We rent out packaging machines, each with many driven shafts, and our units get hard use, rough handling and frequent refitting. We need an integrated servo motor drive: a motor with its own drive electronics and holding brake in one unit.

1. Volume is 3,000 a year. This is a premium product; a stopped machine on hire hurts us more than the purchase price.
2. Torque is 2.2 N m at standstill and 8.7 N m peak. Top speed is 6000 rpm, with 900 W there.
3. Without power it must hold 2.5 N m.
4. The shaft end is 14 k6 x 30 with an M5 centre thread. At mid-length it carries 390 N radially, with 78 N axially, at 6000 rpm for 12,000 hours. Shocks reach 710 N across and 142 N along the shaft.
5. It fits our 70 mm flange pattern: pilot 60 j6 x 2.5, and M5 cap screws on a 75 mm circle on old machines or an 82 mm circle on new ones.
6. Behind the mounting face there are 325 mm of length and 120 mm of height under a lift-off machine cover, measured from the flange's lower edge. Units sit side by side at 95 mm pitch. Mass is at most 5 kg.
7. Our cabinet supplies 560 V DC, rising to 700 V at times, and 24 V. Supply, stop signal and data must share one cable, connected by hand without tools at that pitch. The connection must stand a 100 N pull.
8. The stop signal must remove torque and hold the shaft, whatever the software does.
9. Protection is IP54 when mounted and connected.
10. A fitter must see the drive's state with the drive closed, and replace its electronics while the motor stays on the machine.
11. It must take our M4 earth lug.

---

**1. Load cases**

- The bearings sit 18 and 196 mm behind the flange face, and the load acts 15 mm in front of it. The front bearing therefore sees 390 x 211/178 = 462 N when running, and 842 N in a 710 N shock.
- At 6000 rpm a six-pole motor runs at 300 Hz, so the iron must be thin.
- Hard use favours few exposed parts and electronics that lift out from above.

**2. Direct drive**

The rotor shaft is the output. A smaller motor behind a 3:1 gear would have to turn at 18,000 rpm and would add a gear that wears.

**3. Electronics on the motor's back**

The motor with brake and encoder ends at 254 mm. The power board is 167 mm long; laid behind the motor it would make 421 mm, against 325 allowed. It lies above the motor instead, in a box from 104 to 293 mm. The unit is 107.2 mm high over the window screw.

The box overhangs the motor by 39 mm, and the cable plugs in there from below. A plug on top would have less than 20 mm of height above the lid, and one on the side would use up the pitch.

**4. One straight housing**

The housing is extruded 6063 aluminium, 212 mm long and bored from both ends. A casting with 1° of draft would shift its wall by 3.7 mm over that length, where the side wall is only 4 mm. In steel the housing alone would weigh about 1.7 kg more and break the 5 kg limit.

The flange and stator share one 62 mm bore, which helps to keep the air gap even. Scallops 8.8 mm across let M5 heads reach the 75 mm circle.

**5. Motor**

- **Stator:** 283 stamped sheets of 0.35 mm make a 99 mm stack. Nine coils each sit on one tooth, which keeps the winding heads short.
- **Torque:** by estimate the motor gives 0.77 N m per ampere hot, so 2.2 N m needs 2.9 A. Three coils in series have 2.2 ohms, so copper loss is 3 x 2.9² x 2.2 = 55 W cold. That is about 10 A/mm² in 0.6 mm wire, so heat needs a good path out.
- **Fit:** the stack is 0.08 mm larger than the bore and is shrunk in. A warm housing loses 0.06 mm of that, so a dog-point screw in a keyway also carries torque. At 8.7 N m the 2.5 mm dog takes 8.7/0.031 = 281 N, or 57 MPa in shear. The loosest fit is only 0.008 mm cold, so a warm stack could rock on the dog; closer tolerances must be set.
- **Voltage:** at an estimated 51 V per 1000 rpm, top speed induces 306 V. A 560 V bus gives 560/√2 = 396 V.
- **Rotor:** 18 magnets sit in three rows under a glass-fibre band, 0.55 mm clear of the stator. Nine slots and six poles cog every 20°, so each row is turned by a third of that, 6.7°. Three keyways in one common core set this angle.

**6. Shaft, bearings and brake**

The front bearing is a sealed 6203. With 78 N axial load and 60 N preload its equivalent load is about 525 N. At a 9.6 kN rating the life is (9600/525)³ million turns, about 17,000 hours. A 6202, rated about 7.8 kN, would give about 9,100. The 6203's static rating of about 4.75 kN covers a shock's 842 N across and 202 N along.

The rear 6001 floats against a wave spring, so heat cannot load the pair.

The shaft is C45. At the 16.2 mm circlip groove a shock gives 710 x 27/417 = 46 MPa. Even tripled for the notch, that is 138 MPa, against a yield of about 300. Running at 390 N gives 76 MPa on the same basis, against about 250 in fatigue.

The 3 N m spring-applied brake sits inside the motor ahead of the rear carrier, and the encoder sits behind it.

**7. Electronics and stop**

The power module is screwed to the tray, which passes its heat to the housing. This saves a heat sink but adds heat to a warm motor. A fuse in each pole, rated 1000 V DC, covers the 700 V bus.

When the plug is pulled, the 5 µF link capacitor can leave up to 760 V, the module's trip level, on the socket's pins. A bleed resistor of about 60 kΩ must be added: it brings them below 60 V in 0.3 x ln(760/60) = 0.76 s, so that part tolerances still leave it within a second. It costs another 5 W of heat at 560 V and 8 W at 700 V, which the closed box must be shown to bear.

The stop signal itself feeds the gate optocouplers and one of two series switches for the brake. Losing it blocks torque and closes the brake without software.

The control board stacks 10 mm above the power board. Three light pipes in the window show its lamps.

**8. One plug, shut by hand**

The hybrid socket carries bus, earth, 24 V, stop and data. A moulded latch pulls the plug in and ends 8° past centre, so cable pull does not open it. Open, it reaches 47.2 mm from the axis, and the unit is then 82.8 mm wide. That leaves 12 mm beside the next unit, but no finger has to pass there. A finger about 20 mm thick presses the latch shut from above, between the 70 mm wide boxes, where 95 - 70 = 25 mm are free. To open the latch it lifts the thumb piece from below, and gets there behind the box, where 325 - 293 = 32 mm are free. The socket must be tooled to order; that is the price of fitting everything under the overhang.

**9. Making, at 3,000 a year**

- **Flange and rear carrier:** gravity die cast A356, then turned where they locate. Cut from solid they would waste much metal, and the volume does not call for pressure dies.
- **Tray and lid:** pressure die cast A380, with draft on the walls. Their many posts and bosses repay the dies. The tray's working faces are milled.
- **Rear cover:** laser-cut sheet.
- **Laminations:** a progressive die, for about 850,000 a year.
- **Rotor cores:** pressed and sintered, 18,000 a year.
- **Shaft and brake hub:** turned, with ground fits. The brass balance rings are turned as well.
- **Insulators, lead guard, latch and window:** injection moulded with draft.
- **Window seal and lead grommet:** moulded silicone. Flat gaskets and a polyester insulating sheet are die cut.
- **Boards:** FR4, placed and soldered.
- **Bought:** bearings, brake, encoder, magnets, power module, socket, connectors, O-rings and fasteners.

**10. Leads**

Phase, thermistor, brake and encoder leads rise through one grommet to latching plugs. A guard in the winding's connection ring keeps the winding's own leads off the shaft.

**11. Assembly and service**

1. Wind and impregnate the stator, shrink it into the warm housing and set the key screw.
2. Key and bond the cores, fit and band the magnets, press on the brake hub and balance the rotor.
3. Fit the rotor to the flange and guide both in from the front.
4. Slide in carrier and brake from the rear, then press on the rear bearing by its inner ring.
5. Add spring, shim, circlip, encoder and rear cover.
6. Fit the tray with its socket, then grommet, power board, plugs, control board and lid.
7. Fit the earth stud, load firmware and test.

For service, six screws free the lid, and both boards lift out upward. The power board pulls off the socket's pins, so the motor stays mounted.

**12. Check against the brief**

| Need | Verdict |
| --- | --- |
| Cost at 3,000 a year | not costed; tools and parts must be quoted |
| 2.2 and 8.7 N m, 900 W | to be tested; winding heat is the risk; its temperature and the power module's must be worked out first |
| 6000 rpm | 306 of 396 V at no load; the winding's drop at 900 W must be worked out |
| Hold 2.5 N m | met, 3 N m |
| Shaft load and life | met by calculation for bearing fatigue, about 17,000 h; grease life to be tested |
| Mounting | met: pilot 60 j6 x 2.5, M5 slots, shaft end 14 k6 x 30 with M5 thread; on the 75 mm circle the unit sits about 1° turned, because the slots bend away from the flange screws |
| Length, height | met, 293 of 325 and 107.2 of 120 mm |
| 95 mm pitch | met, 82.8 mm with latch open; a finger has the 25 mm between the boxes |
| 5 kg | met by estimate, 4.5 kg; to be weighed |
| One cable by hand | to be tested between neighbours, with a plug made to match the socket; thumb force is about 11 N by estimate |
| 100 N pull | to be tested |
| Stop without software | to be tested; the circuit itself needs no software; brake wear in stops from speed must be worked out with your load's inertia |
| IP54 | to be tested; only the front bearing's own seal guards the shaft exit; if it leaks, a shaft seal must go ahead of it |
| State visible, electronics replaceable | met, but safe for the fitter only with the bleed resistor |
| M4 earth lug | met, stud 12 mm proud |
| 700 V DC | fuses 1000 V, module 1200 V, capacitor 800 V; the socket's 700 V must rise to the 760 V trip |
| Rough handling, refitting | not shown; drops and repeated plugging to be tested |

I have not yet put the bleed resistor into the model that follows. I will not release the drive without it, because it guards the fitter's hands.

design.py (build123d, millimetres) builds the pieces and their assembly, and ends with product, the parts list, where each made piece names the folder of its shop programs. Its other words: bodies: what moves as one, the first standing still; joins: how the copies of a body hold; joints: a tree, each at 0 in the pose drawn; holds_by: the pair that keeps a setting, or hand, or load; stops: copies that meet at the end of a range; followers: pushed along until they touch; cables: drawn only; order: each copy with the way it comes from, and how far; show: about six seconds of the product at work; stands: false if it is held, hung or bolted down; mounted: what a wall, door or bench holds; part_of: the larger machine; in_place: wound, tied or threaded where it sits; yearly: how many are made in a year; spec: the ratings, loads, sizes and flows of such a product; drives: what moves each axis; tools: tool points with their payload; tolerances: datums, sizes and fits that matter, by piece. Part 1 of 3:

FILE: design.py
"""Integrated servo drive: 70 mm flange, three stacks, holding brake; 2.2 N m, 6000 rpm."""
from functools import cache
from math import atan, cos, hypot, radians, sin, sqrt, tan

from build123d import *


# Motor pieces have z along the shaft, counted back from the flange face, and y up.
# Pieces of the drive box have y along the shaft, counted from the flange face, and z up.

# ---- Flange and body section
FLANGE, FLANGE_R, PLATE_T, NECK_END, NECK_TOP = 70, 3.5, 6.3, 21, 34
HALF = FLANGE / 2
PILOT_D, PILOT_H = 60, 2.5  # IEC 60072 spigot, 60 j6
DISH_TOP_D, DISH_D, DISH_FLOOR = 54, 50, 0.5
SLOT_W, SLOT_OUT_PCD, SLOT_IN_PCD, SLOT_TWIST = 5.5, 82, 75, 1.2  # for M5 bolts
SCALLOP_D, SCALLOP_END = 8.8, 50  # room for ISO 4762 M5 heads at the slots' inner ends
FLANGE_SCREW, FLANGE_SEAT, FLANGE_CBORE_D = (20, 28.5), 3.3, 7.4
SIDE_R, RELIEF, RELIEF_R, CORNER_R = 73, 23.2, 3, 2.5
WALL_X = HALF - SIDE_R + sqrt(SIDE_R ** 2 - RELIEF ** 2)
DECK = 38.5
SPIGOT_END, SHOULDER_D = 27, 35
POCKET_IN, POCKET_OUT, POCKET_FLOOR, RIB, STUD_RIB = 23.5, 28.3, 17, 4, 8
STUD_AT, STUD_SEAT, STUD_SEAT_D, STUD_PROUD, STUD_L = 8, 33.7, 10, 12, 20
STOCK, DRAFT, CORE_DRAFT, LEAD_IN, PLAY, SPIGOT_PLAY, TIGHT = 0.4, 1.5, 2.5, 0.5, 0.02, 0.1, 0.03
CAST_STOCK = 1.2  # on the two gravity die castings; STOCK is that of the pressure die casting
EDGE_BREAK = 0.3  # on the cut edges that a hand meets

# ---- Housing
HOUSING_END, NOSE_CHAMFER, NOTCH_END, NOTCH_R = 233, 4.5, 57, 7
VOID_D, REAR_SEAT_D, REAR_SEAT_L = 60, 61, 10
CORD, GLAND_W, GLAND_DEPTH = 1.5, 2, 1.2  # O-ring cord and its groove
FLANGE_GLAND, CARRIER_GLAND, COVER_RING_D = 23, 227, 56
DECK_SEAL_X, DECK_SEAL_FROM, DECK_SEAL_TO, DECK_SEAL_R = 28.5, 109, 229, 6
WAY_AT, WAY_L, WAY_W = 157, 34, 13  # slot for the leads
TRAY_SCREWS = [(s * x, y) for x, y in ((23.5, 130), (23.5, 172), (17, 222.5)) for s in (-1, 1)]
DOWELS, DOWEL_D, DOWEL_L, DOWEL_IN = [(-18, 121), (23.5, 186)], 3, 8, 5

# ---- Stator
STATOR_D, STATOR_BORE, STACK_AT, SHEET, SHEETS = 62, 31.6, 40, 0.35, 283
SHRINK_FIT, KEY_AT, KEY_W, KEY_DEPTH = 0.08, 121, 3.1, 1  # the warm housing loses 0.06 of the fit; a screw's dog point in a keyway carries the torque as well
KEY_SCREW_L, DOG_D, DOG_L = 8, 2.5, 2.2  # ISO 4028 M4
STACK_L = SHEETS * SHEET
STACK_END = STACK_AT + STACK_L
TEETH, FIRST_TOOTH, TOOTH_W, TOOTH_FROM, TOOTH_TO, SLOT_FLOOR, SLOT_GAP, TIP_R = 9, 90, 6, 17.2, 26, 27.3, 2.2, 16.8
TOOTH_ANGLES, TO_SLOT = [FIRST_TOOTH + k * 360 / TEETH for k in range(TEETH)], 180 / TEETH
PEG_R, PEG_D, PEG_L, SLOT_R = 28, 2, 3, 0.3
LINER_T, CUFF, WEDGE_T, SADDLE_R = 0.25, 3, 0.4, 1.5  # the liner stands out of the iron by its cuff, at both ends
COIL_BORE, SADDLE_H = TOOTH_W + 2 * LINER_T, CUFF + SADDLE_R
COIL_FROM, COIL_TO, NEEDLE_LANE = 17.5, 25.7, 2  # beside the winding needle's lane a coil has 29 mm2, which 50 turns fill to 59%
COIL_THIN, COIL_THICK = (x * tan(radians(TO_SLOT)) - NEEDLE_LANE / 2 / cos(radians(TO_SLOT)) - COIL_BORE / 2 for x in (COIL_FROM, COIL_TO))
CHEEK_T, CHEEK_W, CHEEK_LOW, CHEEK_HIGH = 1.3, 16, 7, 10.5
WIRE_D, TAIL, TAIL_HOLE_D = 0.6, (22.5, 3.5), 0.9
RING_D, RING_BORE, RING_AT, PCB_T = 58.6, 32, STACK_END + CHEEK_HIGH, 1.6
LEAD_R, LEAD_TURN, LEAD_HOLE_D = 18.6, -9, 1.2
GUARD_D, GUARD_L, GUARD_WALL = 33.6, 8.4, 1.3
SENSOR_D, SENSOR_L, SENSOR_AT, SENSOR_ANGLES, SENSOR_HOLE_D = 2, 5, 19.8, TOOTH_ANGLES[3:6], 2.4  # one on each phase

# ---- Shaft and rotor
SHAFT_D, SHAFT_L, CENTRE_SINK_D, CENTRE_DEPTH = 14, 30, 7.5, 12.5  # IEC 60072 shaft end 14 k6 x 30, DIN 332 centre hole M5
FRONT_BEARING, FRONT_AT = (17, 40, 12, 24.4), 12  # 6203: bore, outside, width, inner ring
REAR_BEARING, REAR_AT = (12, 28, 8, 17.1), 192  # 6001
SHIM_BORE, SHIM_T = 28, 1  # DIN 988
BORE_CLIP, SHAFT_CLIP = (42.5, 1.75, 1.85), (16.2, 1, 1.1)  # DIN 472 and DIN 471: groove diameter, thickness, groove width
COLLAR_D, CORE_SEAT_D, HUB_SEAT_D, TAIL_D, TAIL_SINK_D, SHAFT_END = 21, 17, 14.5, 8, 4, 216
POLES, ROWS, ROW_L, SKEW, ROTOR_D, CORE_AF, CORE_D, MAGNET_W, BAND_T = 6, 3, 33, 6.7, 30, 24, 28.4, 11.5, 0.25
ROW_STARTS, ROTOR_L = [STACK_AT + k * ROW_L for k in range(ROWS)], ROWS * ROW_L
CORES, CORE_L = 2 * ROWS, ROW_L / 2  # two cores share a key and a row of magnets
ROTOR_KEY, ROTOR_KEY_L, KEYSEAT, KEYWAY, KEY_END_PLAY, BOND_GAP = 3, 20, 1.8, 1.4, 0.2, 0.03  # DIN 6885 A 3 x 3, and its depths in shaft and core
KEYWAY_STEP = 360 / ROWS - SKEW  # each row sits on its key with another of the core's three keyways, which sets the skew
BALANCE_D, BALANCE_BORE, BALANCE_T = 26, CORE_SEAT_D + 0.05, 3
HUB_AF, HUB_L, HUB_AT, HUB_LEAD_IN = 22, 12, 162, 0.3

# ---- Fits of ISO 286: the size inside the limits, and its band as (under, over)
SHAFT_END_D, SHAFT_END_BAND, PILOT_BAND = SHAFT_D + 0.006, [-0.005, 0.006], [-0.007, 0.012]  # 14 k6 and 60 j6
JOURNAL_OVER, JOURNAL_BAND = 0.005, [-0.004, 0.004]  # k5
FRONT_JOURNAL_D, REAR_JOURNAL_D = FRONT_BEARING[0] + JOURNAL_OVER, REAR_BEARING[0] + JOURNAL_OVER
FRONT_SEAT_D, FRONT_SEAT_BAND = FRONT_BEARING[1] - 0.012, [-0.008, 0.008]  # M6
STATOR_BAND = [-0.042, 0.042]  # the smallest lamination is still tight in the housing's H7

# ---- Rear end
CARRIER_END, MOTOR_END, CARRIER_CORNER_R, COVER_INSET = 251, 254, 4, 0.5
CARRIER_AT, WEB_T, POT_D, ROOM_D, BOSS_D, BOSS_END = 190, 4, 57, 50, 35, 206
PRELOAD_SPRING, SPRING_L, REAR_SHIM_BORE, REAR_SHIM_T = (27.4, 21.4, 0.4), 2, 20, 0.5  # squeezed by 1.05 it gives 60 N, at 800 MPa
REAR_CLIP, REAR_CLIP_AT = (29.4, 1.2, 1.3), REAR_AT + REAR_BEARING[2] + SPRING_L + REAR_SHIM_T  # DIN 472
REAR_FLOAT = 0.6  # the rear bearing moves 0.15 with heat, 0.1 with the front circlip's play and 0.2 with the lengths' scatter
TIES = [(s * x, y) for x, y in ((18, -27.8), (27.8, 18)) for s in (-1, 1)]
CARRIER_SCREWS, CARRIER_SEAT = [(-23, 31.3), (23, 31.3)], 238
LEAD_NOTCH_W, LEAD_NOTCH_R, LEAD_NOTCH_END, SHUT_OFF = 10, 20, 212, 4  # the die's halves shut on each other in the notch, at its draft
BRAKE_D, BRAKE_AT, BRAKE_PCD, BRAKE_DISC_T = 48, 160, 41, 5
ENCODER_D, ENCODER_AT, ENCODER_END, ENCODER_EAR, EAR_T, ENCODER_SEAT = 36, 208, 243, 21.7, 0.4, 222
ENCODER_PLUG, ENCODER_PLUG_AT = (9, 4, 6), 12.5  # half sunk in the encoder's rear face
EAR_CUT_L, EAR_CUT_W, SINK_D = 50.4, 8, 6.72  # the countersink is that of ISO 10642 M3

# ---- Tray
TRAY_FROM, LENGTH, TRAY_R, TRAY_Z, SKIRT_Z, OVERHANG_Z, SEAM = 104, 293, 3, HALF + DECK, 72.3, 79, 85.5
RIM_W, FLOOR_Z, UPPER_FLOOR_Z, SKIRT_GAP, OVERHANG_BREAK_FROM = 4.2, 76.5, 81.5, 0.3, 256.5
NOSE_SCREW, MID_SCREW, REAR_SCREW = (21, 112, 94.1), (27.5, 223.5, 97.6), (30, 288, 89.5)  # x, y, seat
LID_SCREWS = [(s * x, y, z) for x, y, z in (NOSE_SCREW, MID_SCREW, REAR_SCREW) for s in (-1, 1)]
LID_BOSS_R, LID_CBORE_D = 5.2, 7
LOCK_WASHER_T = 0.4
CORNER_POCKETS, CORNER_POCKET_D = [(-28, 111.3), (28, 111.3)], 6.6  # they keep the front corners of tray and lid thin
SPACERS = [(-24.5, 146), (24.5, 146), (-24.5, 209)]
BOARD_SCREWS, POST_D = [(-24.5, 246), (24.5, 246)], 6.4
MODULE_AT, MODULE, MODULE_Z, MODULE_PITCH, MODULE_ROWS = (11.5, 197), (22.7, 36, 3.1), 78.9, 32, 28
GROMMET_WALL, GROMMET_DOWN, GROMMET_COLLAR = 1, 12, 1.5
FILM_X, FILM_FROM, FILM_TO, FILM_T = 21.5, 251.5, 286, 0.25

# ---- Lid and window
RIM_TOP, LID_TOP, PANEL_RISE, LID_WALL, LID_INSET, LID_LEAN = 89.5, 101.5, 0.5, 2.3, 1.2, 4
CREASE_AT, CREASE_STEP, NOSE_AT, NOSE_STEP, NOSE_Z, CREST_Z, CREST_X, CREST_END = 225, 0.6, 150, 0.3, 94.5, 97, 20.5, 192
CORNER_X, CORNER_Y, LID_BLEND, CREST_BLEND = 25.5, 283.5, 0.6, 1
PANEL_X, PANEL_END, FLUTE_W, FLUTE_PITCH, FLUTE_FROM, FLUTE_TO = 18, 266, 8, 11, 196, 242
DIMPLE, DIMPLE_D, DIMPLE_DEPTH = (28.5, 160), 6, 0.6
LIP_W, GASKET_T, GASKET_GAP = 1, 1, 0.8
WINDOW_AT, WINDOW, WINDOW_WALL, WINDOW_ROOF, WINDOW_NIB, PLINTH, PLINTH_H = 169, (37, 22, 3.7), 1.2, 1.5, (2, 0.6, 1.6), (31, 16), 1.6
SEAL_W, SEAL_H, BEAD, BEAD_AT, BEAD_H = 1.45, 1.9, 0.75, 1, 1.2  # the window's wall squeezes seal and bead by 19%
WINDOW_Z, WINDOW_ROOM, PLINTH_R = LID_TOP + PANEL_RISE, (WINDOW[0] - PLINTH[0]) / 2 - WINDOW_WALL, 1
WINDOW_SCREW, WINDOW_SEAT, SEAL_WASHER_T = (-4, -1.5), 2.7, 0.5
LAMPS, PIPE_D, PIPE_L = [(x, -1.5) for x in (-11, 7, 12.5)], 2.6, 3.8

# ---- Socket and latch
LATCH_FROM, LATCH_W, LATCH_T, LATCH_SWING = 254.5, 24, 2.6, 30
LATCH_EDGE = [(-34.8, 4.2), (-38.2, -3.4), (-47.2, -6.4), (-46.4, -8.2), (-33.5, -4)]  # thumb piece, from the pivot
PIVOT_Z, WASHER_GAP, PIVOT_PAD, LATCH_ROOT, LATCH_DRAFT = 74, 0.6, 0.5, -33, 0.6
HOOK_R, HOOK_PAST, HOOK_FACE, HOOK_THROAT = 12.3, 8, (3, -3.8), 3.5  # for the plug's 3 mm pins, 11 under the pivot; shut, it is 8 degrees past centre
TAIL_TIP, TAIL_HALF, TAIL_PAST = 22.8, 3.8, 4  # shut, the tail's tip is past the plunger's ball and its heel on the tray; the thumb needs 11 N
PLUNGER_X, PLUNGER_L, BALL_D, BALL_OUT, LUG_FROM, LUG_WALL = 22.4, 12, 3, 0.9, 23.5, 4
SOCKET_L, SOCKET_BOTTOM, SOCKET_SCREW_X, INSERT, SOCKET_GASKET_T = 60.6, 69, 25.5, (38, 12), 0.5
SOCKET_W = LATCH_W - 2 * LATCH_T - WASHER_GAP - 2 * PIVOT_PAD
SOCKET_AT, SOCKET_TOP = LATCH_FROM + (LATCH_W + WASHER_GAP) / 2, OVERHANG_Z - 0.8 * SOCKET_GASKET_T
STOP_D, INSERT_R, INSERT_PLAY, INSERT_GAP = 5.5, 2, 0.05, 0.3  # two collars end the gasket's squeeze, and the insert stays clear of the board
GUIDES, GUIDE_D = [(-13, 4.3), (9.75, -4.3)], 2.5  # they enter the power board before the contacts do
PLUNGER_Y = LATCH_FROM + LATCH_W - LATCH_T / 2

# ---- Boards and plugs
POWER_Z, SPACER_L, BOARD_X, POWER_FROM, POWER_TO, TONGUE_FROM, TONGUE_X = 83.4, 10, 29, 119, 286, 256, 21.5
CONTROL_Z, CONTROL_FROM, CONTROL_TO = POWER_Z + PCB_T + SPACER_L, 141, 217
MOUNT_HOLE_D, ACCESS_D = 3.2, 6.5
SPACER_STUD, SPACER_TAP, MODULE_SPACER_L, MODULE_SPACER_STUD = 6, 6.5, CONTROL_Z - MODULE_Z - MODULE[2], 8
STACKER_AT, STACKER_WAYS, STACKER_PITCH = (-25, 173), 15, 2
# header: x, y of its pin row, the way its mouth looks along y, ways, pitch, depth, height
MOTOR_HEADER, ENCODER_HEADER, BRAKE_HEADER = (8.5, 173.5, -1, 5, 5, 7, 5.6), (-8, 136, 1, 8, 2, 6, 4.8), (10, 136, 1, 2, 2, 6, 4.8)
PLUG_OUT, CATCH, CATCH_AT, CATCH_L, CATCH_W = 3, 0.3, 4.6, 1.6, 1.4
SOCKET_POWER_PINS = [(x, 0) for x in (1, 8, 15)]  # earth, bus minus, bus plus
SOCKET_SIGNAL_PINS = [(-16.5 + 2.54 * (k // 2), 2.54 * (k % 2) - 1.27) for k in range(8)]
POWER_CONTACT, SIGNAL_CONTACT, CONTACT_H = (1.5, 2.4, 3), (0.7, 1.4, 1.8), 3  # the socket's pin, and its receptacle's shank and body
MODULE_POWER_PINS = [(-MODULE_ROWS / 2, 4.7 * k) for k in range(-3, 4)]
MODULE_SIGNAL_PINS = [(MODULE_ROWS / 2, y) for y in (-17, -15.5, -11.5, -10, -6, -4.5, *(1.7 * k - 0.3 for k in range(11)))]
LINK, LINK_AT, LINK_PITCH, LINK_LEAD_D = (32, 24, 12), (4.5, 240), 27.5, 0.8  # the DC link's capacitor
FUSES, FUSE_D, FUSE_L, FUSE_CAP, FUSE_H = [(4.5, 269), (15, 269)], 6.35, 31.8, 6.4, 7.4  # bus minus and plus; they bridge the receptacles
CLIP_W, CLIP_L, CLIP_T = 5.2, 6, 0.4

# ---- Labels
LABEL_FROM, LABEL_TO, LABEL_LOW, LABEL_HIGH, LABEL_T = 177, 250, -11.5, 22.5, 0.15
STICKER_AT, STICKER_D = (11.5, 13.5), 12

# Threads: clearance hole, tap drill, pitch
THREAD = {2.5: (2.9, 2.05, 0.45), 3: (3.4, 2.5, 0.5), 4: (4.5, 3.3, 0.7), 5: (5.5, 4.2, 0.8)}
FLANGE_TAP, TIE_TAP, DECK_TAP, STUD_TAP, LID_TAP, POST_TAP, EAR_TAP, TAIL_TAP = 14, 10.5, 8.5, 9.2, 8.4, 7, 7, 8  # thread depths

UP = (Align.CENTER, Align.CENTER, Align.MIN)
DOWN = (Align.CENTER, Align.CENTER, Align.MAX)
CUT = Mode.SUBTRACT


# ======== Shared sketches
def turn(point, angle):
    a = radians(angle)
    return point[0] * cos(a) - point[1] * sin(a), point[0] * sin(a) + point[1] * cos(a)


def slope(angle):
    return tan(radians(angle))


def outline(points, plane=Plane.XY, radius=0):
    with BuildSketch(plane) as sketch:
        with BuildLine():
            Polyline(*points, close=True)
        face = make_face()
        if radius:
            fillet(sketch.vertices(), radius)
    return [f if f.normal_at().dot(plane.z_dir) > 0 else -f for f in sketch.sketch.faces()][0]


def lathe(points):
    """Half section, as (radius, z), for a revolve about Z."""
    return outline(points, Plane.XZ)


def panel(half_x, y0, y1, radius, z, x=0):
    with BuildSketch(Plane.XY.offset(z)) as sketch:
        with Locations((x, (y0 + y1) / 2)):
            RectangleRounded(2 * half_x, y1 - y0, radius)
    return sketch.sketch


def discs(points, d, z):
    with BuildSketch(Plane.XY.offset(z)) as sketch:
        with Locations(*[p[:2] for p in points]):
            Circle(d / 2)
    return sketch.sketch


def stadium(length, width, at, z):
    with BuildSketch(Plane.XY.offset(z)) as sketch:
        with Locations(at):
            SlotOverall(length, width)
    return sketch.sketch


def drill_depth(size, depth):
    return depth + 1.6 * THREAD[size][2]


@cache
def tapped(size, depth):
    """A blind tapped hole along -z: thread, the tap drill's run-on and its point."""
    core, deep = THREAD[size][1] / 2, drill_depth(size, depth)
    with BuildPart() as hole:
        revolve(lathe([(0, 0), (size / 2, 0), (size / 2, -depth), (core, -depth), (core, -deep), (0, -deep - core * slope(20))]), Axis.Z)
    return hole.part


def core_pins(points, d, z, depth):
    """Tapered pins of a die, d across at z, reaching up or down by depth."""
    root, tip = d / 2, d / 2 - abs(depth) * slope(CORE_DRAFT)
    with BuildPart() as pins:
        with Locations(*[(*p[:2], z + depth / 2) for p in points]):
            Cone(*((root, tip) if depth > 0 else (tip, root)), abs(depth))
    return pins.part


def body_section(z, deck=None, grow=0, corner=CORNER_R):
    """The motor's section: four bowed sides with relieved corners; with a deck, the upper corners are filled."""
    relief = RELIEF + grow
    side = HALF - SIDE_R + sqrt((SIDE_R + grow) ** 2 - relief ** 2)
    with BuildSketch(Plane.XY.offset(z)) as sketch:
        with BuildLine():
            for a in (0, 180, 270) if deck else (0, 90, 180, 270):
                ThreePointArc(turn((side, -relief), a), turn((HALF + grow, 0), a), turn((side, relief), a))
            for a in (180, 270) if deck else (0, 90, 180, 270):
                Polyline(turn((side, relief), a), turn((relief, relief), a), turn((relief, side), a))
            if deck:
                Polyline((side, relief), (side, deck + grow), (-side, deck + grow), (-side, relief))
        make_face()
        low = relief - 1 if deck else FLANGE
        corners = [v for v in sketch.vertices() if v.Y < low]
        fillet([v for v in corners if abs(abs(v.X) - abs(v.Y)) > 1], corner + grow)
        fillet([v for v in sketch.vertices() if v.Y < low and abs(abs(v.X) - abs(v.Y)) < 0.01], RELIEF_R - grow)
        if deck:
            fillet([v for v in sketch.vertices() if v.Y > deck - 1], corner - 2 + grow)
    return sketch.sketch


FLANGE_SCREWS = [turn(FLANGE_SCREW, 90 * k) for k in range(4)]
SLOTS = [(turn((SLOT_OUT_PCD / 2, 0), 45 + 90 * k), turn((SLOT_IN_PCD / 2, 0), 45 - SLOT_TWIST + 90 * k)) for k in range(4)]
BRAKE_SCREWS = [turn((BRAKE_PCD / 2, 0), 30 + 120 * k) for k in range(3)]
ENCODER_SCREWS = [(-ENCODER_EAR, 0), (ENCODER_EAR, 0)]
MODULE_SCREWS = [(MODULE_AT[0], MODULE_AT[1] + s * MODULE_PITCH / 2) for s in (-1, 1)]
CONTROL_SCREWS = SPACERS + MODULE_SCREWS[1:]  # a spacer is the module's rear screw
FUSE_CLIPS = [(x, y + s * (FUSE_L - FUSE_CAP) / 2) for x, y in FUSES for s in (-1, 1)]
SCALLOPS = [inner for _, inner in SLOTS]
SOCKET_SCREWS = [(s * SOCKET_SCREW_X, SOCKET_AT) for s in (-1, 1)]
COIL_TAILS = [[turn((TAIL[0], s * TAIL[1]), a) for s in (-1, 1)] for a in TOOTH_ANGLES]
PHASE_LEADS = [turn((LEAD_R, 0), a + LEAD_TURN) for a in TOOTH_ANGLES[:3]]


# ======== Motor body
def flange_casting():
    """The front flange as it leaves the die, with stock on face, pilot, spigot and bore."""
    face, back, bore = -CAST_STOCK, SPIGOT_END + CAST_STOCK, FRONT_BEARING[1] / 2 - CAST_STOCK
    pilot, spigot, seat = PILOT_D / 2 + CAST_STOCK, STATOR_D / 2 + CAST_STOCK, FRONT_AT + FRONT_BEARING[2] - CAST_STOCK
    with BuildPart() as flange:
        extrude(body_section(face, grow=(NECK_END + CAST_STOCK) * slope(DRAFT)), NECK_END + 2 * CAST_STOCK, taper=DRAFT)
        extrude(panel(FLANGE, -HALF, NECK_TOP + NECK_END * slope(DRAFT) / 2, 2, face), NECK_END + 3, taper=DRAFT, mode=Mode.INTERSECT)
        extrude(panel(HALF, -HALF, HALF, FLANGE_R, face), PLATE_T + CAST_STOCK, taper=DRAFT)
        revolve(lathe([(0, -PILOT_H - CAST_STOCK), (pilot, -PILOT_H - CAST_STOCK), (pilot + 0.2, face), (spigot + 0.3, NECK_END), (spigot, back), (0, back)]), Axis.Z)
        revolve(lathe([(0, -PILOT_H - CAST_STOCK), ((DISH_TOP_D - CAST_STOCK) / 2, -PILOT_H - CAST_STOCK), ((DISH_D - CAST_STOCK) / 2, DISH_FLOOR - CAST_STOCK), (bore, DISH_FLOOR - CAST_STOCK), (bore - 0.8, seat),
                       (SHOULDER_D / 2 - CAST_STOCK, seat), (SHOULDER_D / 2 - CAST_STOCK - 0.3, back), (0, back)]), Axis.Z, mode=CUT)
        # Four pockets between the ribs of the bearing boss
        with BuildSketch(Plane.XY.offset(back)) as pockets:
            Circle(POCKET_OUT)
            Circle(POCKET_IN, mode=CUT)
            Rectangle(FLANGE, RIB, mode=CUT)
            Rectangle(RIB, FLANGE, mode=CUT)
            Rectangle(STUD_RIB, HALF, align=(Align.CENTER, Align.MIN), mode=CUT)
            fillet(pockets.vertices(), 1.5)
        extrude(amount=POCKET_FLOOR - back, taper=CORE_DRAFT, mode=CUT)
    return flange.part


def flange_front():
    """Turned face, from the rim to the dish's floor."""
    r = PILOT_D / 2
    return [(FLANGE, 0), (r, 0), (r, LEAD_IN - PILOT_H), (r - LEAD_IN, -PILOT_H), (DISH_TOP_D / 2, -PILOT_H), (DISH_D / 2, DISH_FLOOR)]


def mounting_face(flange):
    return flange.faces().filter_by(Plane.XY).filter_by_position(Axis.Z, -0.01, 0.01)[0]


def make_front_flange():
    bore, seat, clip = FRONT_SEAT_D / 2, FRONT_AT + FRONT_BEARING[2], FRONT_AT - SHIM_T
    spigot = (STATOR_D - SPIGOT_PLAY) / 2
    gland = STATOR_D / 2 - GLAND_DEPTH
    with BuildPart() as flange:
        add(flange_casting())
        revolve(lathe([*flange_front(), (bore + LEAD_IN, DISH_FLOOR), (bore, DISH_FLOOR + LEAD_IN), (bore, clip - BORE_CLIP[2]), (BORE_CLIP[0] / 2, clip - BORE_CLIP[2]),
                       (BORE_CLIP[0] / 2, clip), (bore, clip), (bore, seat), (SHOULDER_D / 2, seat), (SHOULDER_D / 2, SPIGOT_END),
                       (spigot - LEAD_IN, SPIGOT_END), (spigot, SPIGOT_END - LEAD_IN), (spigot, FLANGE_GLAND + GLAND_W), (gland, FLANGE_GLAND + GLAND_W),
                       (gland, FLANGE_GLAND), (spigot, FLANGE_GLAND), (spigot, NECK_END), (FLANGE, NECK_END), (FLANGE, SPIGOT_END + 2),
                       (0, SPIGOT_END + 2), (0, -PILOT_H - 2), (FLANGE, -PILOT_H - 2)]), Axis.Z, mode=CUT)
        with BuildSketch():
            for outer, inner in SLOTS:
                SlotCenterPoint(((outer[0] + inner[0]) / 2, (outer[1] + inner[1]) / 2), outer, SLOT_W)
        extrude(amount=PLATE_T, mode=CUT)
        extrude(discs(SCALLOPS, SCALLOP_D, PLATE_T), NECK_END, mode=CUT)
        extrude(discs(FLANGE_SCREWS, FLANGE_CBORE_D, 0), FLANGE_SEAT, mode=CUT)
        extrude(discs(FLANGE_SCREWS, THREAD[4][0] - 0.2, 0), NECK_END, mode=CUT)
        chamfer([e for e in mounting_face(flange).edges() if hypot((e @ 0.5).X, (e @ 0.5).Y) > PILOT_D / 2 + 0.1], EDGE_BREAK)
        with Locations(Location((0, STUD_SEAT, STUD_AT), (-90, 0, 0))):
            Cylinder(STUD_SEAT_D / 2, 3, align=UP, mode=CUT)
            add(tapped(4, STUD_TAP), mode=CUT)
    return flange.part


def deck_seal_path():
    return panel(DECK_SEAL_X, DECK_SEAL_FROM, DECK_SEAL_TO, DECK_SEAL_R, 0).wire()


def make_housing():
    deck = Plane((0, DECK, 0), x_dir=(-1, 0, 0), z_dir=(0, 1, 0))
    seat, rear = STATOR_D / 2, REAR_SEAT_D / 2
    with BuildPart() as housing:
        extrude(body_section(NECK_END, DECK), HOUSING_END - NECK_END)
        revolve(lathe([(0, NECK_END), (seat + LEAD_IN, NECK_END), (seat, NECK_END + LEAD_IN), (seat, STACK_END), (VOID_D / 2, STACK_END),
                       (VOID_D / 2, HOUSING_END - REAR_SEAT_L - 1), (rear, HOUSING_END - REAR_SEAT_L - 1), (rear, HOUSING_END - LEAD_IN),
                       (rear + LEAD_IN, HOUSING_END), (0, HOUSING_END)]), Axis.Z, mode=CUT)
        extrude(outline([(DECK - NOSE_CHAMFER, NECK_END), (DECK, NECK_END), (DECK, NECK_END + NOSE_CHAMFER)], Plane.YZ), HALF, both=True, mode=CUT)
        # Notches that let the two upper mounting bolts in
        with BuildPart(mode=CUT) as notches:
            with BuildSketch(deck):
                with Locations(*[(s * (RELIEF + 2 * NOTCH_R), NOTCH_END / 2) for s in (-1, 1)]):
                    RectangleRounded(4 * NOTCH_R, NOTCH_END, NOTCH_R)
            extrude(amount=RELIEF - DECK)
            fillet(notches.edges().group_by(Axis.Y)[0], RELIEF_R)
        with BuildSketch(deck):  # their edges are broken along the deck and down the side walls
            with Locations(*[(s * (RELIEF + 2 * NOTCH_R), NOTCH_END / 2) for s in (-1, 1)]):
                RectangleRounded(4 * NOTCH_R + 2 * EDGE_BREAK, NOTCH_END + 2 * EDGE_BREAK, NOTCH_R + EDGE_BREAK)
        extrude(amount=-2 * EDGE_BREAK, taper=45, mode=CUT)
        with BuildSketch(deck):
            with Locations(*[(s * WALL_X, NOTCH_END) for s in (-1, 1)]):
                RegularPolygon(EDGE_BREAK, 4)
        extrude(amount=RELIEF + RELIEF_R - DECK, mode=CUT)
        extrude(discs(SCALLOPS, SCALLOP_D, NECK_END), SCALLOP_END - NECK_END, mode=CUT)
        # Seal groove, slot for the leads, key screw, dowel and screw holes under the tray
        with BuildSketch(deck):
            with Locations((0, (DECK_SEAL_FROM + DECK_SEAL_TO) / 2)):
                RectangleRounded(2 * DECK_SEAL_X + GLAND_W, DECK_SEAL_TO - DECK_SEAL_FROM + GLAND_W, DECK_SEAL_R + GLAND_W / 2)
                RectangleRounded(2 * DECK_SEAL_X - GLAND_W, DECK_SEAL_TO - DECK_SEAL_FROM - GLAND_W, DECK_SEAL_R - GLAND_W / 2, mode=CUT)
        extrude(amount=-GLAND_DEPTH, mode=CUT)
        with BuildSketch(deck):
            with Locations((0, WAY_AT)):
                SlotOverall(WAY_L, WAY_W)
        extrude(amount=-DECK / 2, mode=CUT)
        with Locations(deck):
            with Locations(*TRAY_SCREWS):
                add(tapped(4, DECK_TAP), mode=CUT)
            with Locations(*DOWELS):
                Cylinder(DOWEL_D / 2, DOWEL_IN + 1, align=DOWN, mode=CUT)
            with Locations((0, KEY_AT)):
                Cylinder(2, DECK / 2, align=DOWN, mode=CUT)
        with Locations(*[Location((*p, NECK_END), (180, 0, 0)) for p in FLANGE_SCREWS]):
            add(tapped(4, FLANGE_TAP), mode=CUT)
        with Locations(*[(*p, HOUSING_END) for p in TIES + CARRIER_SCREWS]):
            add(tapped(3, TIE_TAP), mode=CUT)
    return housing.part


def carrier_room():
    """The encoder's room, round the bearing boss."""
    floor, back = CARRIER_AT + WEB_T, CARRIER_END + CAST_STOCK
    with BuildPart() as room:
        revolve(lathe([(0, BOSS_END), (BOSS_D / 2 - 0.7, BOSS_END), (BOSS_D / 2, floor), (ROOM_D / 2, floor), (ROOM_D / 2 + 1.5, back), (0, back)]), Axis.Z)
    return room.part


def lead_notch():
    """The encoder lead's way through the carrier's pot, open to the front."""
    front = CARRIER_AT - CAST_STOCK
    with BuildPart() as notch:
        extrude(panel(LEAD_NOTCH_W / 2, LEAD_NOTCH_R, HALF, 2.5, front), LEAD_NOTCH_END - front, taper=SHUT_OFF)
    return notch.part


def carrier_casting():
    """The rear carrier as it leaves the die."""
    front, joint, back = CARRIER_AT - CAST_STOCK, HOUSING_END - CAST_STOCK, CARRIER_END + CAST_STOCK
    pot, spigot, floor = POT_D / 2, REAR_SEAT_D / 2 + CAST_STOCK, CARRIER_AT + WEB_T
    step = HOUSING_END - REAR_SEAT_L - CAST_STOCK
    with BuildPart() as carrier:
        extrude(body_section(joint, DECK - 0.2, corner=CARRIER_CORNER_R), back - joint, taper=DRAFT)
        revolve(lathe([(0, front), (pot, front), (pot + 0.6, step), (spigot, step), (spigot + 0.3, joint), (0, joint)]), Axis.Z)
        add(carrier_room(), mode=CUT)
        for x, _ in ENCODER_SCREWS:
            extrude(stadium(14, 7.6, (x * 0.98, 0), floor - 1), ENCODER_AT + CAST_STOCK - floor + 1, taper=CORE_DRAFT)
        bore = REAR_BEARING[1] / 2 - CAST_STOCK
        revolve(lathe([(0, front), (bore, front), (bore - 0.8, BOSS_END), (0, BOSS_END)]), Axis.Z, mode=CUT)
        add(lead_notch(), mode=CUT)
        # Pockets that keep the deck thin and take two screw heads
        with BuildSketch(Plane.XY.offset(back)) as pocket:
            with Locations(*CARRIER_SCREWS):
                Circle(4.4)
            with Locations((0, 33.4)):
                Rectangle(2 * CARRIER_SCREWS[1][0] - 4, 3.6)
            fillet([v for v in pocket.vertices() if 10 < abs(v.X) < CARRIER_SCREWS[1][0] - 1 and v.Y > CARRIER_SCREWS[1][1] + 0.1], 1)
        extrude(amount=CARRIER_SEAT - back, taper=CORE_DRAFT + 0.5, mode=CUT)
    return carrier.part


def make_rear_carrier():
    spigot, gland, bore = (REAR_SEAT_D - SPIGOT_PLAY) / 2, REAR_SEAT_D / 2 - GLAND_DEPTH, REAR_BEARING[1] / 2
    step, clip, ring = HOUSING_END - REAR_SEAT_L, REAR_CLIP_AT + REAR_CLIP[1], (COVER_RING_D + CORD) / 2
    with BuildPart() as carrier:
        add(carrier_casting())
        revolve(lathe([(0, CARRIER_AT - 2), (FLANGE, CARRIER_AT - 2), (FLANGE, HOUSING_END), (spigot, HOUSING_END), (spigot, CARRIER_GLAND + GLAND_W),
                       (gland, CARRIER_GLAND + GLAND_W), (gland, CARRIER_GLAND), (spigot, CARRIER_GLAND), (spigot, step + LEAD_IN), (spigot - LEAD_IN, step),
                       (spigot - LEAD_IN, CARRIER_AT), (bore + LEAD_IN, CARRIER_AT), (bore, CARRIER_AT + LEAD_IN),
                       (bore, clip - REAR_CLIP[2]), (REAR_CLIP[0] / 2, clip - REAR_CLIP[2]), (REAR_CLIP[0] / 2, clip), (bore, clip),
                       (bore, BOSS_END - LEAD_IN), (bore + LEAD_IN / 2, BOSS_END), (0, BOSS_END)]), Axis.Z, mode=CUT)
        revolve(lathe([(0, CARRIER_END), (ring - GLAND_W / 2, CARRIER_END), (ring - GLAND_W / 2, CARRIER_END - GLAND_DEPTH), (ring + GLAND_W / 2, CARRIER_END - GLAND_DEPTH),
                       (ring + GLAND_W / 2, CARRIER_END), (FLANGE, CARRIER_END), (FLANGE, CARRIER_END + 2), (0, CARRIER_END + 2)]), Axis.Z, mode=CUT)
        extrude(stadium(EAR_CUT_L, EAR_CUT_W, (0, 0), ENCODER_AT), 2, mode=CUT)
        extrude(discs(TIES + CARRIER_SCREWS, THREAD[3][0], HOUSING_END), CARRIER_END - HOUSING_END, mode=CUT)
        extrude(discs(BRAKE_SCREWS, THREAD[3][0], CARRIER_AT), WEB_T, mode=CUT)
        with Locations(*[(*p, ENCODER_AT) for p in ENCODER_SCREWS]):
            add(tapped(3, EAR_TAP), mode=CUT)
    return carrier.part


def make_rear_cover():
    with BuildPart() as cover:
        extrude(body_section(0, DECK - 0.2, -COVER_INSET, CARRIER_CORNER_R), MOTOR_END - CARRIER_END)
        with Locations(*[(*p, MOTOR_END - CARRIER_END) for p in TIES]):
            CounterSinkHole(THREAD[3][0] / 2, SINK_D / 2, counter_sink_angle=90)
    return cover.part


# ======== Stator
def slot_wall(t=0):
    """One side of a slot, t clear of the iron, from the shoe's tip to the floor; x runs outward along the slot's middle."""
    floor = (TOOTH_TO - t - (SLOT_FLOOR - t) * cos(radians(TO_SLOT))) / sin(radians(TO_SLOT))
    return [(TIP_R + t, -SLOT_GAP / 2), turn((TOOTH_FROM + t / 2, TOOTH_W / 2 + t), -TO_SLOT), turn((TOOTH_TO - t, TOOTH_W / 2 + t), -TO_SLOT), (SLOT_FLOOR - t, -floor)]


def both_sides(side, angle=0):
    return [turn(p, angle) for p in [*side, *[(x, -y) for x, y in reversed(side)]]]


def slot_points(angle):
    """Corners of the slot that follows the tooth at that angle, from the bore outward and back."""
    return both_sides([(STATOR_BORE / 2 - 1, -SLOT_GAP / 2), *slot_wall()], angle + TO_SLOT)


def make_stator_lamination():
    with BuildPart() as lamination:
        with BuildSketch() as sheet:
            Circle((STATOR_D + SHRINK_FIT) / 2)
            with Locations((0, STATOR_D / 2)):
                Rectangle(KEY_W, 2 * KEY_DEPTH, mode=CUT)
            Circle(STATOR_BORE / 2, mode=CUT)
            for angle in TOOTH_ANGLES:
                add(outline(slot_points(angle)), mode=CUT)
            fillet([v for v in sheet.vertices() if TOOTH_FROM < hypot(v.X, v.Y) < PEG_R], SLOT_R)
            with PolarLocations(PEG_R, TEETH, FIRST_TOOTH):
                Circle(PEG_D / 2 + 0.05, mode=CUT)
        extrude(amount=SHEET)
    return lamination.part


def make_slot_liner():
    """It covers the slot from one shoe's tip to the other's; z = 0 is the front of the stack."""
    iron, inside = both_sides(slot_wall(), TO_SLOT), both_sides(slot_wall(LINER_T), TO_SLOT)
    with BuildPart() as liner:
        with BuildSketch(Plane.XY.offset(-CUFF)) as section:
            add(outline(iron + inside[::-1]))
            fillet([v for v in section.vertices() if any(hypot(v.X - x, v.Y - y) < 0.01 for x, y in iron[1:-1])], SLOT_R)
        extrude(amount=STACK_L + 2 * CUFF)
    return liner.part


def make_slot_wedge():
    """Its bar shuts the slot's mouth over the liner's lips, and its stem stands between the two phases."""
    tip, root, _, floor = slot_wall(LINER_T)
    edge = [a + 0.7 * (b - a) for a, b in zip(tip, root)]
    side = [tip, edge, (edge[0] + WEDGE_T, edge[1]), (tip[0] + WEDGE_T, -WEDGE_T / 2), (floor[0], -WEDGE_T / 2)]
    with BuildPart() as wedge:
        extrude(outline(both_sides(side, TO_SLOT), Plane.XY.offset(-SADDLE_H)), STACK_L + 2 * SADDLE_H)
    return wedge.part


def make_tooth_insulator():
    """A hollow saddle between two cheeks, on one end of a tooth; x runs outward along the tooth. The liners' cuffs lie on its flanks."""
    shoe = [turn((x, SLOT_GAP / 2 + 0.3), -TO_SLOT) for x in (STATOR_BORE / 2 - 1, TIP_R)]
    with BuildPart() as cap:
        with BuildSketch(Plane.YZ.offset(TOOTH_FROM - 0.5)) as saddle:
            Rectangle(TOOTH_W, SADDLE_H, align=(Align.CENTER, Align.MIN))
            fillet(saddle.vertices().group_by(Axis.Y)[-1], SADDLE_R)
        extrude(amount=TOOTH_TO - TOOTH_FROM + 1)
        with BuildSketch():
            add(outline(both_sides([*shoe, (TOOTH_FROM, -TOOTH_W / 2)])))
            Circle(STATOR_BORE / 2 + 0.1, mode=CUT)
        extrude(amount=CHEEK_LOW, taper=1)
        extrude(panel(CHEEK_T / 2, -CHEEK_W / 2, CHEEK_W / 2, 0.4, 0, TOOTH_TO + CHEEK_T / 2), CHEEK_HIGH, taper=1)
        extrude(panel(1.5, -3, 3, 1, 0, PEG_R), CHEEK_T, taper=1)
        extrude(panel((TOOTH_TO - TOOTH_FROM - 1) / 2, CHEEK_T - TOOTH_W / 2, TOOTH_W / 2 - CHEEK_T, 0.6, 0, (TOOTH_FROM + TOOTH_TO) / 2), SADDLE_H - CHEEK_T, taper=1, mode=CUT)
        with Locations((PEG_R, 0)):
            Cone(PEG_D / 2 - 0.05, PEG_D / 2, PEG_L, align=DOWN)
    return cap.part


def make_coil():
    """50 turns round one tooth, with both tails; z = 0 is the front of the stack."""
    with BuildPart() as coil:
        for x, build in ((COIL_FROM, COIL_THIN), (COIL_TO, COIL_THICK)):
            with BuildSketch(Plane.YZ.offset(x)):
                with Locations((0, STACK_L / 2)):
                    RectangleRounded(COIL_BORE + 2 * build, STACK_L + 2 * (SADDLE_H + build), SADDLE_R + build)
        loft()
        with BuildSketch(Plane.YZ.offset(COIL_FROM)):
            with Locations((0, STACK_L / 2)):
                RectangleRounded(COIL_BORE, STACK_L + 2 * SADDLE_H, SADDLE_R)
        extrude(amount=COIL_TO - COIL_FROM, mode=CUT)
        extrude(discs([(TAIL[0], s * TAIL[1]) for s in (-1, 1)], WIRE_D, STACK_L + SADDLE_H + 1), CHEEK_HIGH + PCB_T - SADDLE_H - 0.5)
    return coil.part


def make_phase_ring():
    with BuildPart() as ring:
        with BuildSketch():
            Circle(RING_D / 2)
            Circle(RING_BORE / 2, mode=CUT)
        extrude(amount=PCB_T)
        extrude(discs(sum(COIL_TAILS, []), TAIL_HOLE_D, 0), PCB_T, mode=CUT)
        extrude(discs(PHASE_LEADS, LEAD_HOLE_D, 0), PCB_T, mode=CUT)
        extrude(discs([turn((SENSOR_AT, 0), SENSOR_ANGLES[0])], SENSOR_HOLE_D, 0), PCB_T, mode=CUT)
    return ring.part


def make_lead_guard():
    """It stands in the phase ring's bore, its shoulder at z = 0, and keeps the leads off the shaft as far as the brake."""
    spigot, top = RING_BORE / 2 - 0.1, GUARD_D / 2 - 0.3
    with BuildPart() as guard:
        revolve(lathe([(spigot - GUARD_WALL, -PCB_T), (spigot - 0.3, -PCB_T), (spigot, 0.3 - PCB_T), (spigot, 0), (GUARD_D / 2, 0), (top, GUARD_L), (top - GUARD_WALL, GUARD_L)]), Axis.Z)
    return guard.part


def make_thermistor():
    with BuildPart() as bead:
        Cylinder(SENSOR_D / 2, SENSOR_L, rotation=(90, 0, 0))
        fillet(bead.edges().filter_by(GeomType.CIRCLE), 0.6)
    return bead.part


# ======== Rotor
def shaft_steps():
    """(diameter, from, to), front to rear; the cores are keyed and bonded, the hub is pressed on."""
    collar, hub_end = FRONT_AT + FRONT_BEARING[2], REAR_AT + REAR_BEARING[2] + 1
    return [(SHAFT_END_D, -SHAFT_L, 0), (FRONT_JOURNAL_D, 0, collar), (COLLAR_D, collar, STACK_AT - BALANCE_T),
            (CORE_SEAT_D - BOND_GAP, STACK_AT - BALANCE_T, HUB_AT), (HUB_SEAT_D + TIGHT, HUB_AT, HUB_AT + HUB_L + 1),
            (HUB_SEAT_D - 0.4, HUB_AT + HUB_L + 1, REAR_AT), (REAR_JOURNAL_D, REAR_AT, hub_end), (TAIL_D - PLAY, hub_end, SHAFT_END)]


SHAFT_CHAMFERS = [0.8, 0.8, 0, 0.5, 0.2, 0, 0.4, 0.5]
ROTOR_KEYS = [z + ROW_L / 2 for z in ROW_STARTS]


def shaft_contour():
    """(radius, z) along the outside, with a lead-in on each seat's outer end."""
    points = []
    for k, ((d, a, b), c) in enumerate(zip(shaft_steps(), SHAFT_CHAMFERS)):
        r = d / 2
        points += [(r, a), (r, b)] if not c else [(r - c, a), (r, a + c), (r, b)] if k < 2 else [(r, a), (r, b - c), (r - c, b)]
    return points


def make_shaft():
    with BuildPart() as shaft:
        revolve(lathe([(0, -SHAFT_L), *shaft_contour(), (0, SHAFT_END)]), Axis.Z)
        revolve(lathe([(SHAFT_CLIP[0] / 2, FRONT_AT), (HALF, FRONT_AT), (HALF, FRONT_AT - SHAFT_CLIP[2]), (SHAFT_CLIP[0] / 2, FRONT_AT - SHAFT_CLIP[2])]), Axis.Z, mode=CUT)
        with BuildSketch(Plane((0, CORE_SEAT_D / 2 - KEYSEAT, 0), x_dir=(0, 0, 1), z_dir=(0, 1, 0))):
            with Locations(*[(z, 0) for z in ROTOR_KEYS]):
                SlotOverall(ROTOR_KEY_L + KEY_END_PLAY, ROTOR_KEY)
        extrude(amount=ROTOR_KEY, mode=CUT)
        with Locations(Location((0, 0, -SHAFT_L), (180, 0, 0))):
            add(tapped(5, CENTRE_DEPTH), mode=CUT)
            Cone(0, CENTRE_SINK_D / 2, CENTRE_SINK_D / 2 / slope(30), align=DOWN, mode=CUT)
        with Locations((0, 0, SHAFT_END)):
            add(tapped(3, TAIL_TAP), mode=CUT)
            Cone(0, TAIL_SINK_D / 2, TAIL_SINK_D / 2 / slope(30), align=DOWN, mode=CUT)
    return shaft.part


def make_rotor_key():
    with BuildPart() as key:
        extrude(stadium(ROTOR_KEY_L, ROTOR_KEY, (0, 0), 0), ROTOR_KEY)
    return key.part


def core_bore(d):
    """The bore, with a keyway under three of the ridges."""
    with BuildSketch() as sketch:
        with PolarLocations(0, ROWS, 90, ROWS * KEYWAY_STEP):
            RectangleRounded(CORE_SEAT_D / 2 + KEYWAY, ROTOR_KEY + 0.04, 0.2, align=(Align.MIN, Align.CENTER))
        Circle(d / 2)
    return sketch.sketch


def core_section(bore):
    with BuildSketch() as sketch:
        Circle(CORE_D / 2)
        with PolarLocations(CORE_AF / 2, POLES):
            Rectangle(CORE_D, MAGNET_W + 0.2, align=(Align.MIN, Align.CENTER), mode=CUT)
        if bore:
            add(core_bore(bore), mode=CUT)
    return sketch.sketch


def make_rotor_core():
    r = CORE_SEAT_D / 2
    with BuildPart() as core:
        extrude(core_section(CORE_SEAT_D), CORE_L)
        revolve(lathe([(0, 0), (r + 0.3, 0), (r - 1, 1.3), (r - 1, CORE_L - 1.3), (r + 0.3, CORE_L), (0, CORE_L)]), Axis.Z, mode=CUT)
    return core.part


def make_magnet():
    with BuildPart() as magnet:
        with BuildSketch(Plane.XY.offset(0.2)):
            Circle(ROTOR_D / 2)
            with Locations((CORE_AF / 2, 0)):
                Rectangle(ROTOR_D, MAGNET_W, align=(Align.MIN, Align.CENTER), mode=Mode.INTERSECT)
        extrude(amount=ROW_L - 0.4)
    return magnet.part


def ring(outer, inner, height, edge=0):
    with BuildPart() as part:
        Cylinder(outer / 2, height, align=UP)
        Cylinder(inner / 2, height, align=UP, mode=CUT)
        if edge:
            chamfer(part.edges().filter_by(GeomType.CIRCLE), edge)
    return part.part


def make_magnet_band():
    return ring(ROTOR_D + 2 * BAND_T, ROTOR_D, ROTOR_L)


def make_balance_ring():
    return ring(BALANCE_D, BALANCE_BORE, BALANCE_T, 0.3)


def make_brake_hub():
    with BuildPart() as hub:
        with BuildSketch():
            RegularPolygon(HUB_AF / 2, 6, major_radius=False)
        extrude(amount=HUB_L)
        r = HUB_SEAT_D / 2
        revolve(lathe([(r + HUB_LEAD_IN, 0), (HUB_AF, 0), (HUB_AF, HUB_L - HUB_AF / 2 - 0.5), (HUB_AF / 2 - 0.5, HUB_L), (r + HUB_LEAD_IN, HUB_L), (r, HUB_L - HUB_LEAD_IN), (r, HUB_LEAD_IN)]), Axis.Z, mode=Mode.INTERSECT)
    return hub.part


# ======== Bought parts on the shaft
def bearing_ring(size, inner):
    bore, outside, width, split = size
    return ring(split, bore, width) if inner else ring(outside, split, width)


def bore_circlip(size, back, lug, eye, gap):
    """DIN 472, its gap toward +x: the width of its back, and of a lug with its eye."""
    r = size[0] / 2
    with BuildPart() as clip:
        with BuildSketch():
            Circle(r)
            with Locations((0.18 * back, 0)):
                Circle(r - 0.82 * back, mode=CUT)
            with PolarLocations(r - 0.66 * lug, 2, -gap - 9, 4 * (gap + 9)):
                RectangleRounded(lug, lug + 0.4, 0.36 * lug)
                Circle(eye / 2, mode=CUT)
            add(outline([(0, 0), turn((2 * r, 0), -gap), turn((2 * r, 0), gap)]), mode=CUT)
        extrude(amount=size[1])
    return clip.part


def make_bore_circlip():
    return bore_circlip(BORE_CLIP, 3.9, 5.6, 2.5, 15)


def make_rear_circlip():
    return bore_circlip(REAR_CLIP, 2.9, 4.4, 2, 18)


def make_shaft_circlip():
    """DIN 471, 17 x 1, its gap toward +x."""
    r = SHAFT_CLIP[0] / 2
    with BuildPart() as clip:
        with BuildSketch():
            with Locations((-0.4, 0)):
                Circle(r + 1.9)
            with PolarLocations(r + 2, 2, -19, 76):
                RectangleRounded(3.8, 4.4, 1)
                Circle(0.85, mode=CUT)
            Circle(r, mode=CUT)
            Rectangle(2 * r, 2.2, align=(Align.MIN, Align.CENTER), mode=CUT)
        extrude(amount=SHAFT_CLIP[1])
    return clip.part


def wave_spring(outer, inner, strip, fitted):
    """Three waves, drawn half a strip into each face that they press."""
    rise = fitted / 2
    with BuildPart() as spring:
        rims = [Edge.make_spline([(*turn((r, 0), a), rise * (1 + cos(radians(3 * a))) - strip / 2) for a in range(0, 360, 15)], periodic=True) for r in (inner / 2, outer / 2)]
        add(Solid.extrude(Face.make_surface_from_curves(*rims), (0, 0, strip)))
    return spring.part

def make_brake_body():
    """Magnet body, armature and friction plate; z = 0 is its front."""
    long, r, disc = CARRIER_AT - BRAKE_AT, BRAKE_D / 2, HUB_AT - BRAKE_AT + 2
    with BuildPart() as brake:
        pilot, proud = REAR_BEARING[1] / 2 - 0.05, REAR_AT - CARRIER_AT - REAR_FLOAT  # its spigot also ends the bearing's float
        revolve(lathe([(13.5, 0), (r, 0), (r, long), (pilot, long), (pilot, long + proud), (12, long + proud), (12, HUB_L + 4), (13.5, HUB_L + 4), (13.5, disc + BRAKE_DISC_T + 0.1),
                       (r - 3, disc + BRAKE_DISC_T + 0.1), (r - 3, disc - 0.1), (13.5, disc - 0.1)]), Axis.Z)
        extrude(discs(BRAKE_SCREWS, 3, long), -8, mode=CUT)
    return brake.part


def make_brake_disc():
    with BuildPart() as disc:
        with BuildSketch():
            Circle(BRAKE_D / 2 - 3.5)
            RegularPolygon(HUB_AF / 2 + 0.05, 6, major_radius=False, mode=CUT)
        extrude(amount=BRAKE_DISC_T)
    return disc.part


def make_encoder_body():
    """With its spring plate, whose underside is z = 0."""
    long = ENCODER_END - ENCODER_AT
    with BuildPart() as encoder:
        revolve(lathe([(0, 0), (12, 0), (12, 3), (ENCODER_D / 2, 3), (ENCODER_D / 2, long - 1), (ENCODER_D / 2 - 1, long), (0, long)]), Axis.Z)
        extrude(stadium(2 * ENCODER_EAR + 6, 6, (0, 0), 0), EAR_T)
        extrude(discs(ENCODER_SCREWS, 3.2, 0), EAR_T, mode=CUT)
        extrude(discs([(0, 0)], 12.1, 0), long, mode=CUT)
        with Locations((0, ENCODER_PLUG_AT, long)):
            Box(*ENCODER_PLUG, mode=CUT)
    return encoder.part


def make_encoder_rear_plug():
    """A rib on each side grips in the encoder's socket."""
    wide, high, long = ENCODER_PLUG
    with BuildPart() as plug:
        Box(wide, high, long)
        Box(wide + 2 * TIGHT, 1, long)
    return plug.part


def make_encoder_hub():
    end, seat = SHAFT_END - ENCODER_AT, ENCODER_SEAT - ENCODER_AT
    with BuildPart() as hub:
        revolve(lathe([(TAIL_D / 2, -1), (6, -1), (6, seat + 6), (3.2, seat + 6), (3.2, seat), (1.7, seat), (1.7, end), (TAIL_D / 2, end)]), Axis.Z)
    return hub.part


# ======== Drive box
def box_room(z, grow=0):
    """The inside of tray and lid at their seam: it passes inside the six screw bosses."""
    x, front, back = HALF - RIM_W, TRAY_FROM + RIM_W, LENGTH - RIM_W
    nose, mid, r = NOSE_SCREW, MID_SCREW, LID_BOSS_R
    side = [(nose[0] - r, front), (nose[0] - r, nose[1] + r), (x, nose[1] + r), (x, mid[1] - r), (mid[0] - r, mid[1] - r), (mid[0] - r, mid[1] + r), (x, mid[1] + r),
            (x, CORNER_Y - LID_WALL), (CORNER_X - LID_WALL, CORNER_Y - LID_WALL), (CORNER_X - LID_WALL, back)]
    return outline(side + [(-a, b) for a, b in reversed(side)], Plane.XY.offset(z), 2.5)


def insert_plan(z, grow=0):
    """The socket's insert, which passes through the tray's floor."""
    return panel(INSERT[0] / 2 + grow, SOCKET_AT - INSERT[1] / 2 - grow, SOCKET_AT + INSERT[1] / 2 + grow, INSERT_R + grow, z)


def module_plan(z, grow):
    return panel(MODULE[0] / 2 - 2 + grow, MODULE_AT[1] - MODULE[1] / 2 - grow, MODULE_AT[1] + MODULE[1] / 2 + grow, 2, z, MODULE_AT[0])


def overhang_plan(z, grow):
    """The tray's outline at the overhang's underside, where the draft has narrowed it."""
    grow -= (SEAM + STOCK - OVERHANG_Z) * slope(DRAFT)
    return panel(HALF + grow, TRAY_FROM - grow, LENGTH + grow, TRAY_R + grow, z)


def tray_casting():
    """The tray as it leaves the die, with stock on rim, sole, posts, the module's pad and the socket's seat."""
    top, sole = SEAM + STOCK, TRAY_Z - STOCK
    side = Plane.YZ
    with BuildPart() as tray:
        extrude(panel(HALF, TRAY_FROM, LENGTH, TRAY_R, top), SKIRT_Z - top, taper=DRAFT)
        extrude(outline([(MOTOR_END - 0.3, SKIRT_Z - 1), (MOTOR_END + 0.1, OVERHANG_Z), (LENGTH + 1, OVERHANG_Z), (LENGTH + 1, SKIRT_Z - 1)], side), FLANGE, both=True, mode=CUT)
        extrude(panel(WALL_X + SKIRT_GAP - 0.2, TRAY_FROM - 5, MOTOR_END + 5, 1, SKIRT_Z), sole - SKIRT_Z, taper=5, mode=CUT)
        extrude(outline([(TRAY_FROM - 1, SKIRT_Z - 1), (TRAY_FROM - 1, TRAY_Z + 2.2), (TRAY_FROM + 3.4, SKIRT_Z - 1)], side), WALL_X - 0.4, both=True, mode=CUT)
        # The inside
        with BuildPart(mode=CUT):
            extrude(box_room(top), FLOOR_Z - top, taper=CORE_DRAFT + 0.5)
            extrude(outline([(MOTOR_END - 3.5, FLOOR_Z - 1), (MOTOR_END - 3, UPPER_FLOOR_Z), (LENGTH, UPPER_FLOOR_Z), (LENGTH, FLOOR_Z - 1)], side), FLANGE, both=True, mode=CUT)
        extrude(discs(SPACERS + BOARD_SCREWS, POST_D + 0.8, FLOOR_Z), POWER_Z + STOCK - FLOOR_Z, taper=CORE_DRAFT + 0.5)
        extrude(module_plan(FLOOR_Z, 1), MODULE_Z + STOCK - FLOOR_Z, taper=8)
        extrude(panel(SOCKET_L / 2 + 1, SOCKET_AT - SOCKET_W / 2 - 0.5, SOCKET_AT + SOCKET_W / 2 + 0.5, 2, OVERHANG_Z), -STOCK, taper=8)
        add(core_pins(LID_SCREWS[:4], THREAD[3][1] - 0.1, top, -6), mode=CUT)
        add(core_pins(CORNER_POCKETS, CORNER_POCKET_D, top, FLOOR_Z - top), mode=CUT)
        extrude(stadium(WAY_L + 0.6, WAY_W + 0.6, (0, WAY_AT), FLOOR_Z), sole - FLOOR_Z, taper=6, mode=CUT)
        extrude(insert_plan(UPPER_FLOOR_Z, -STOCK), OVERHANG_Z - STOCK - UPPER_FLOOR_Z, taper=7, mode=CUT)
    return tray.part


def make_tray():
    with BuildPart() as tray:
        add(tray_casting())
        extrude(panel(FLANGE, TRAY_FROM - 5, LENGTH + 5, 1, SEAM), 1, mode=CUT)
        extrude(panel(WALL_X + SKIRT_GAP, TRAY_FROM - 5, MOTOR_END + 5, 1, TRAY_Z), -3, mode=CUT)
        extrude(discs(SPACERS + BOARD_SCREWS, POST_D + 1, POWER_Z), 1, mode=CUT)
        extrude(module_plan(MODULE_Z, 1.5), 1, mode=CUT)
        extrude(panel(HALF, LATCH_FROM + 2, LENGTH, 1, OVERHANG_Z), -1, mode=CUT)
        with BuildPart(mode=CUT):  # the overhang's lower edge is broken as far as the tool comes to the skirts
            extrude(panel(FLANGE, OVERHANG_BREAK_FROM, LENGTH + 5, 1, OVERHANG_Z), 2 * EDGE_BREAK)
            extrude(overhang_plan(OVERHANG_Z + 2 * EDGE_BREAK, EDGE_BREAK), -2 * EDGE_BREAK, taper=45, mode=CUT)
        extrude(insert_plan(OVERHANG_Z, INSERT_PLAY), UPPER_FLOOR_Z - OVERHANG_Z, mode=CUT)
        extrude(discs(TRAY_SCREWS, THREAD[4][0], TRAY_Z), FLOOR_Z - TRAY_Z, mode=CUT)
        extrude(discs(DOWELS, DOWEL_D + 0.1, TRAY_Z), FLOOR_Z - TRAY_Z, mode=CUT)
        extrude(discs(MODULE_SCREWS, 3, TRAY_Z), MODULE_Z - TRAY_Z, mode=CUT)
        extrude(discs(SOCKET_SCREWS, THREAD[3][0], OVERHANG_Z), UPPER_FLOOR_Z - OVERHANG_Z, mode=CUT)
        extrude(discs(LID_SCREWS[4:], 3, OVERHANG_Z), SEAM - OVERHANG_Z, mode=CUT)
        with Locations(*[(x, y, SEAM) for x, y, _ in LID_SCREWS[:4]]):
            add(tapped(3, LID_TAP), mode=CUT)
        with Locations(*[(*p, POWER_Z) for p in SPACERS + BOARD_SCREWS]):
            add(tapped(3, POST_TAP), mode=CUT)
    return tray.part


def nose_section(top, tip, tip_y, step=0):
    """Side view of the lid: level at top, and falling in an arc from NOSE_AT to the tip."""
    with BuildSketch(Plane.YZ) as sketch:
        with BuildLine():
            arc = TangentArc((NOSE_AT, top - step), (tip_y, tip), tangent=(-1, 0))
            Polyline(arc @ 1, (tip_y, SEAM - 1), (LENGTH + 1, SEAM - 1), (LENGTH + 1, top), (NOSE_AT + 1, top), arc @ 0)
        make_face()
    return sketch.sketch


def top_border(part):
    """The edges between the faces that look up and the walls."""
    edges = [e for f in part.faces() if f.normal_at().Z > 0.7 for e in f.edges()]
    return [e for e in edges if edges.count(e) == 1]
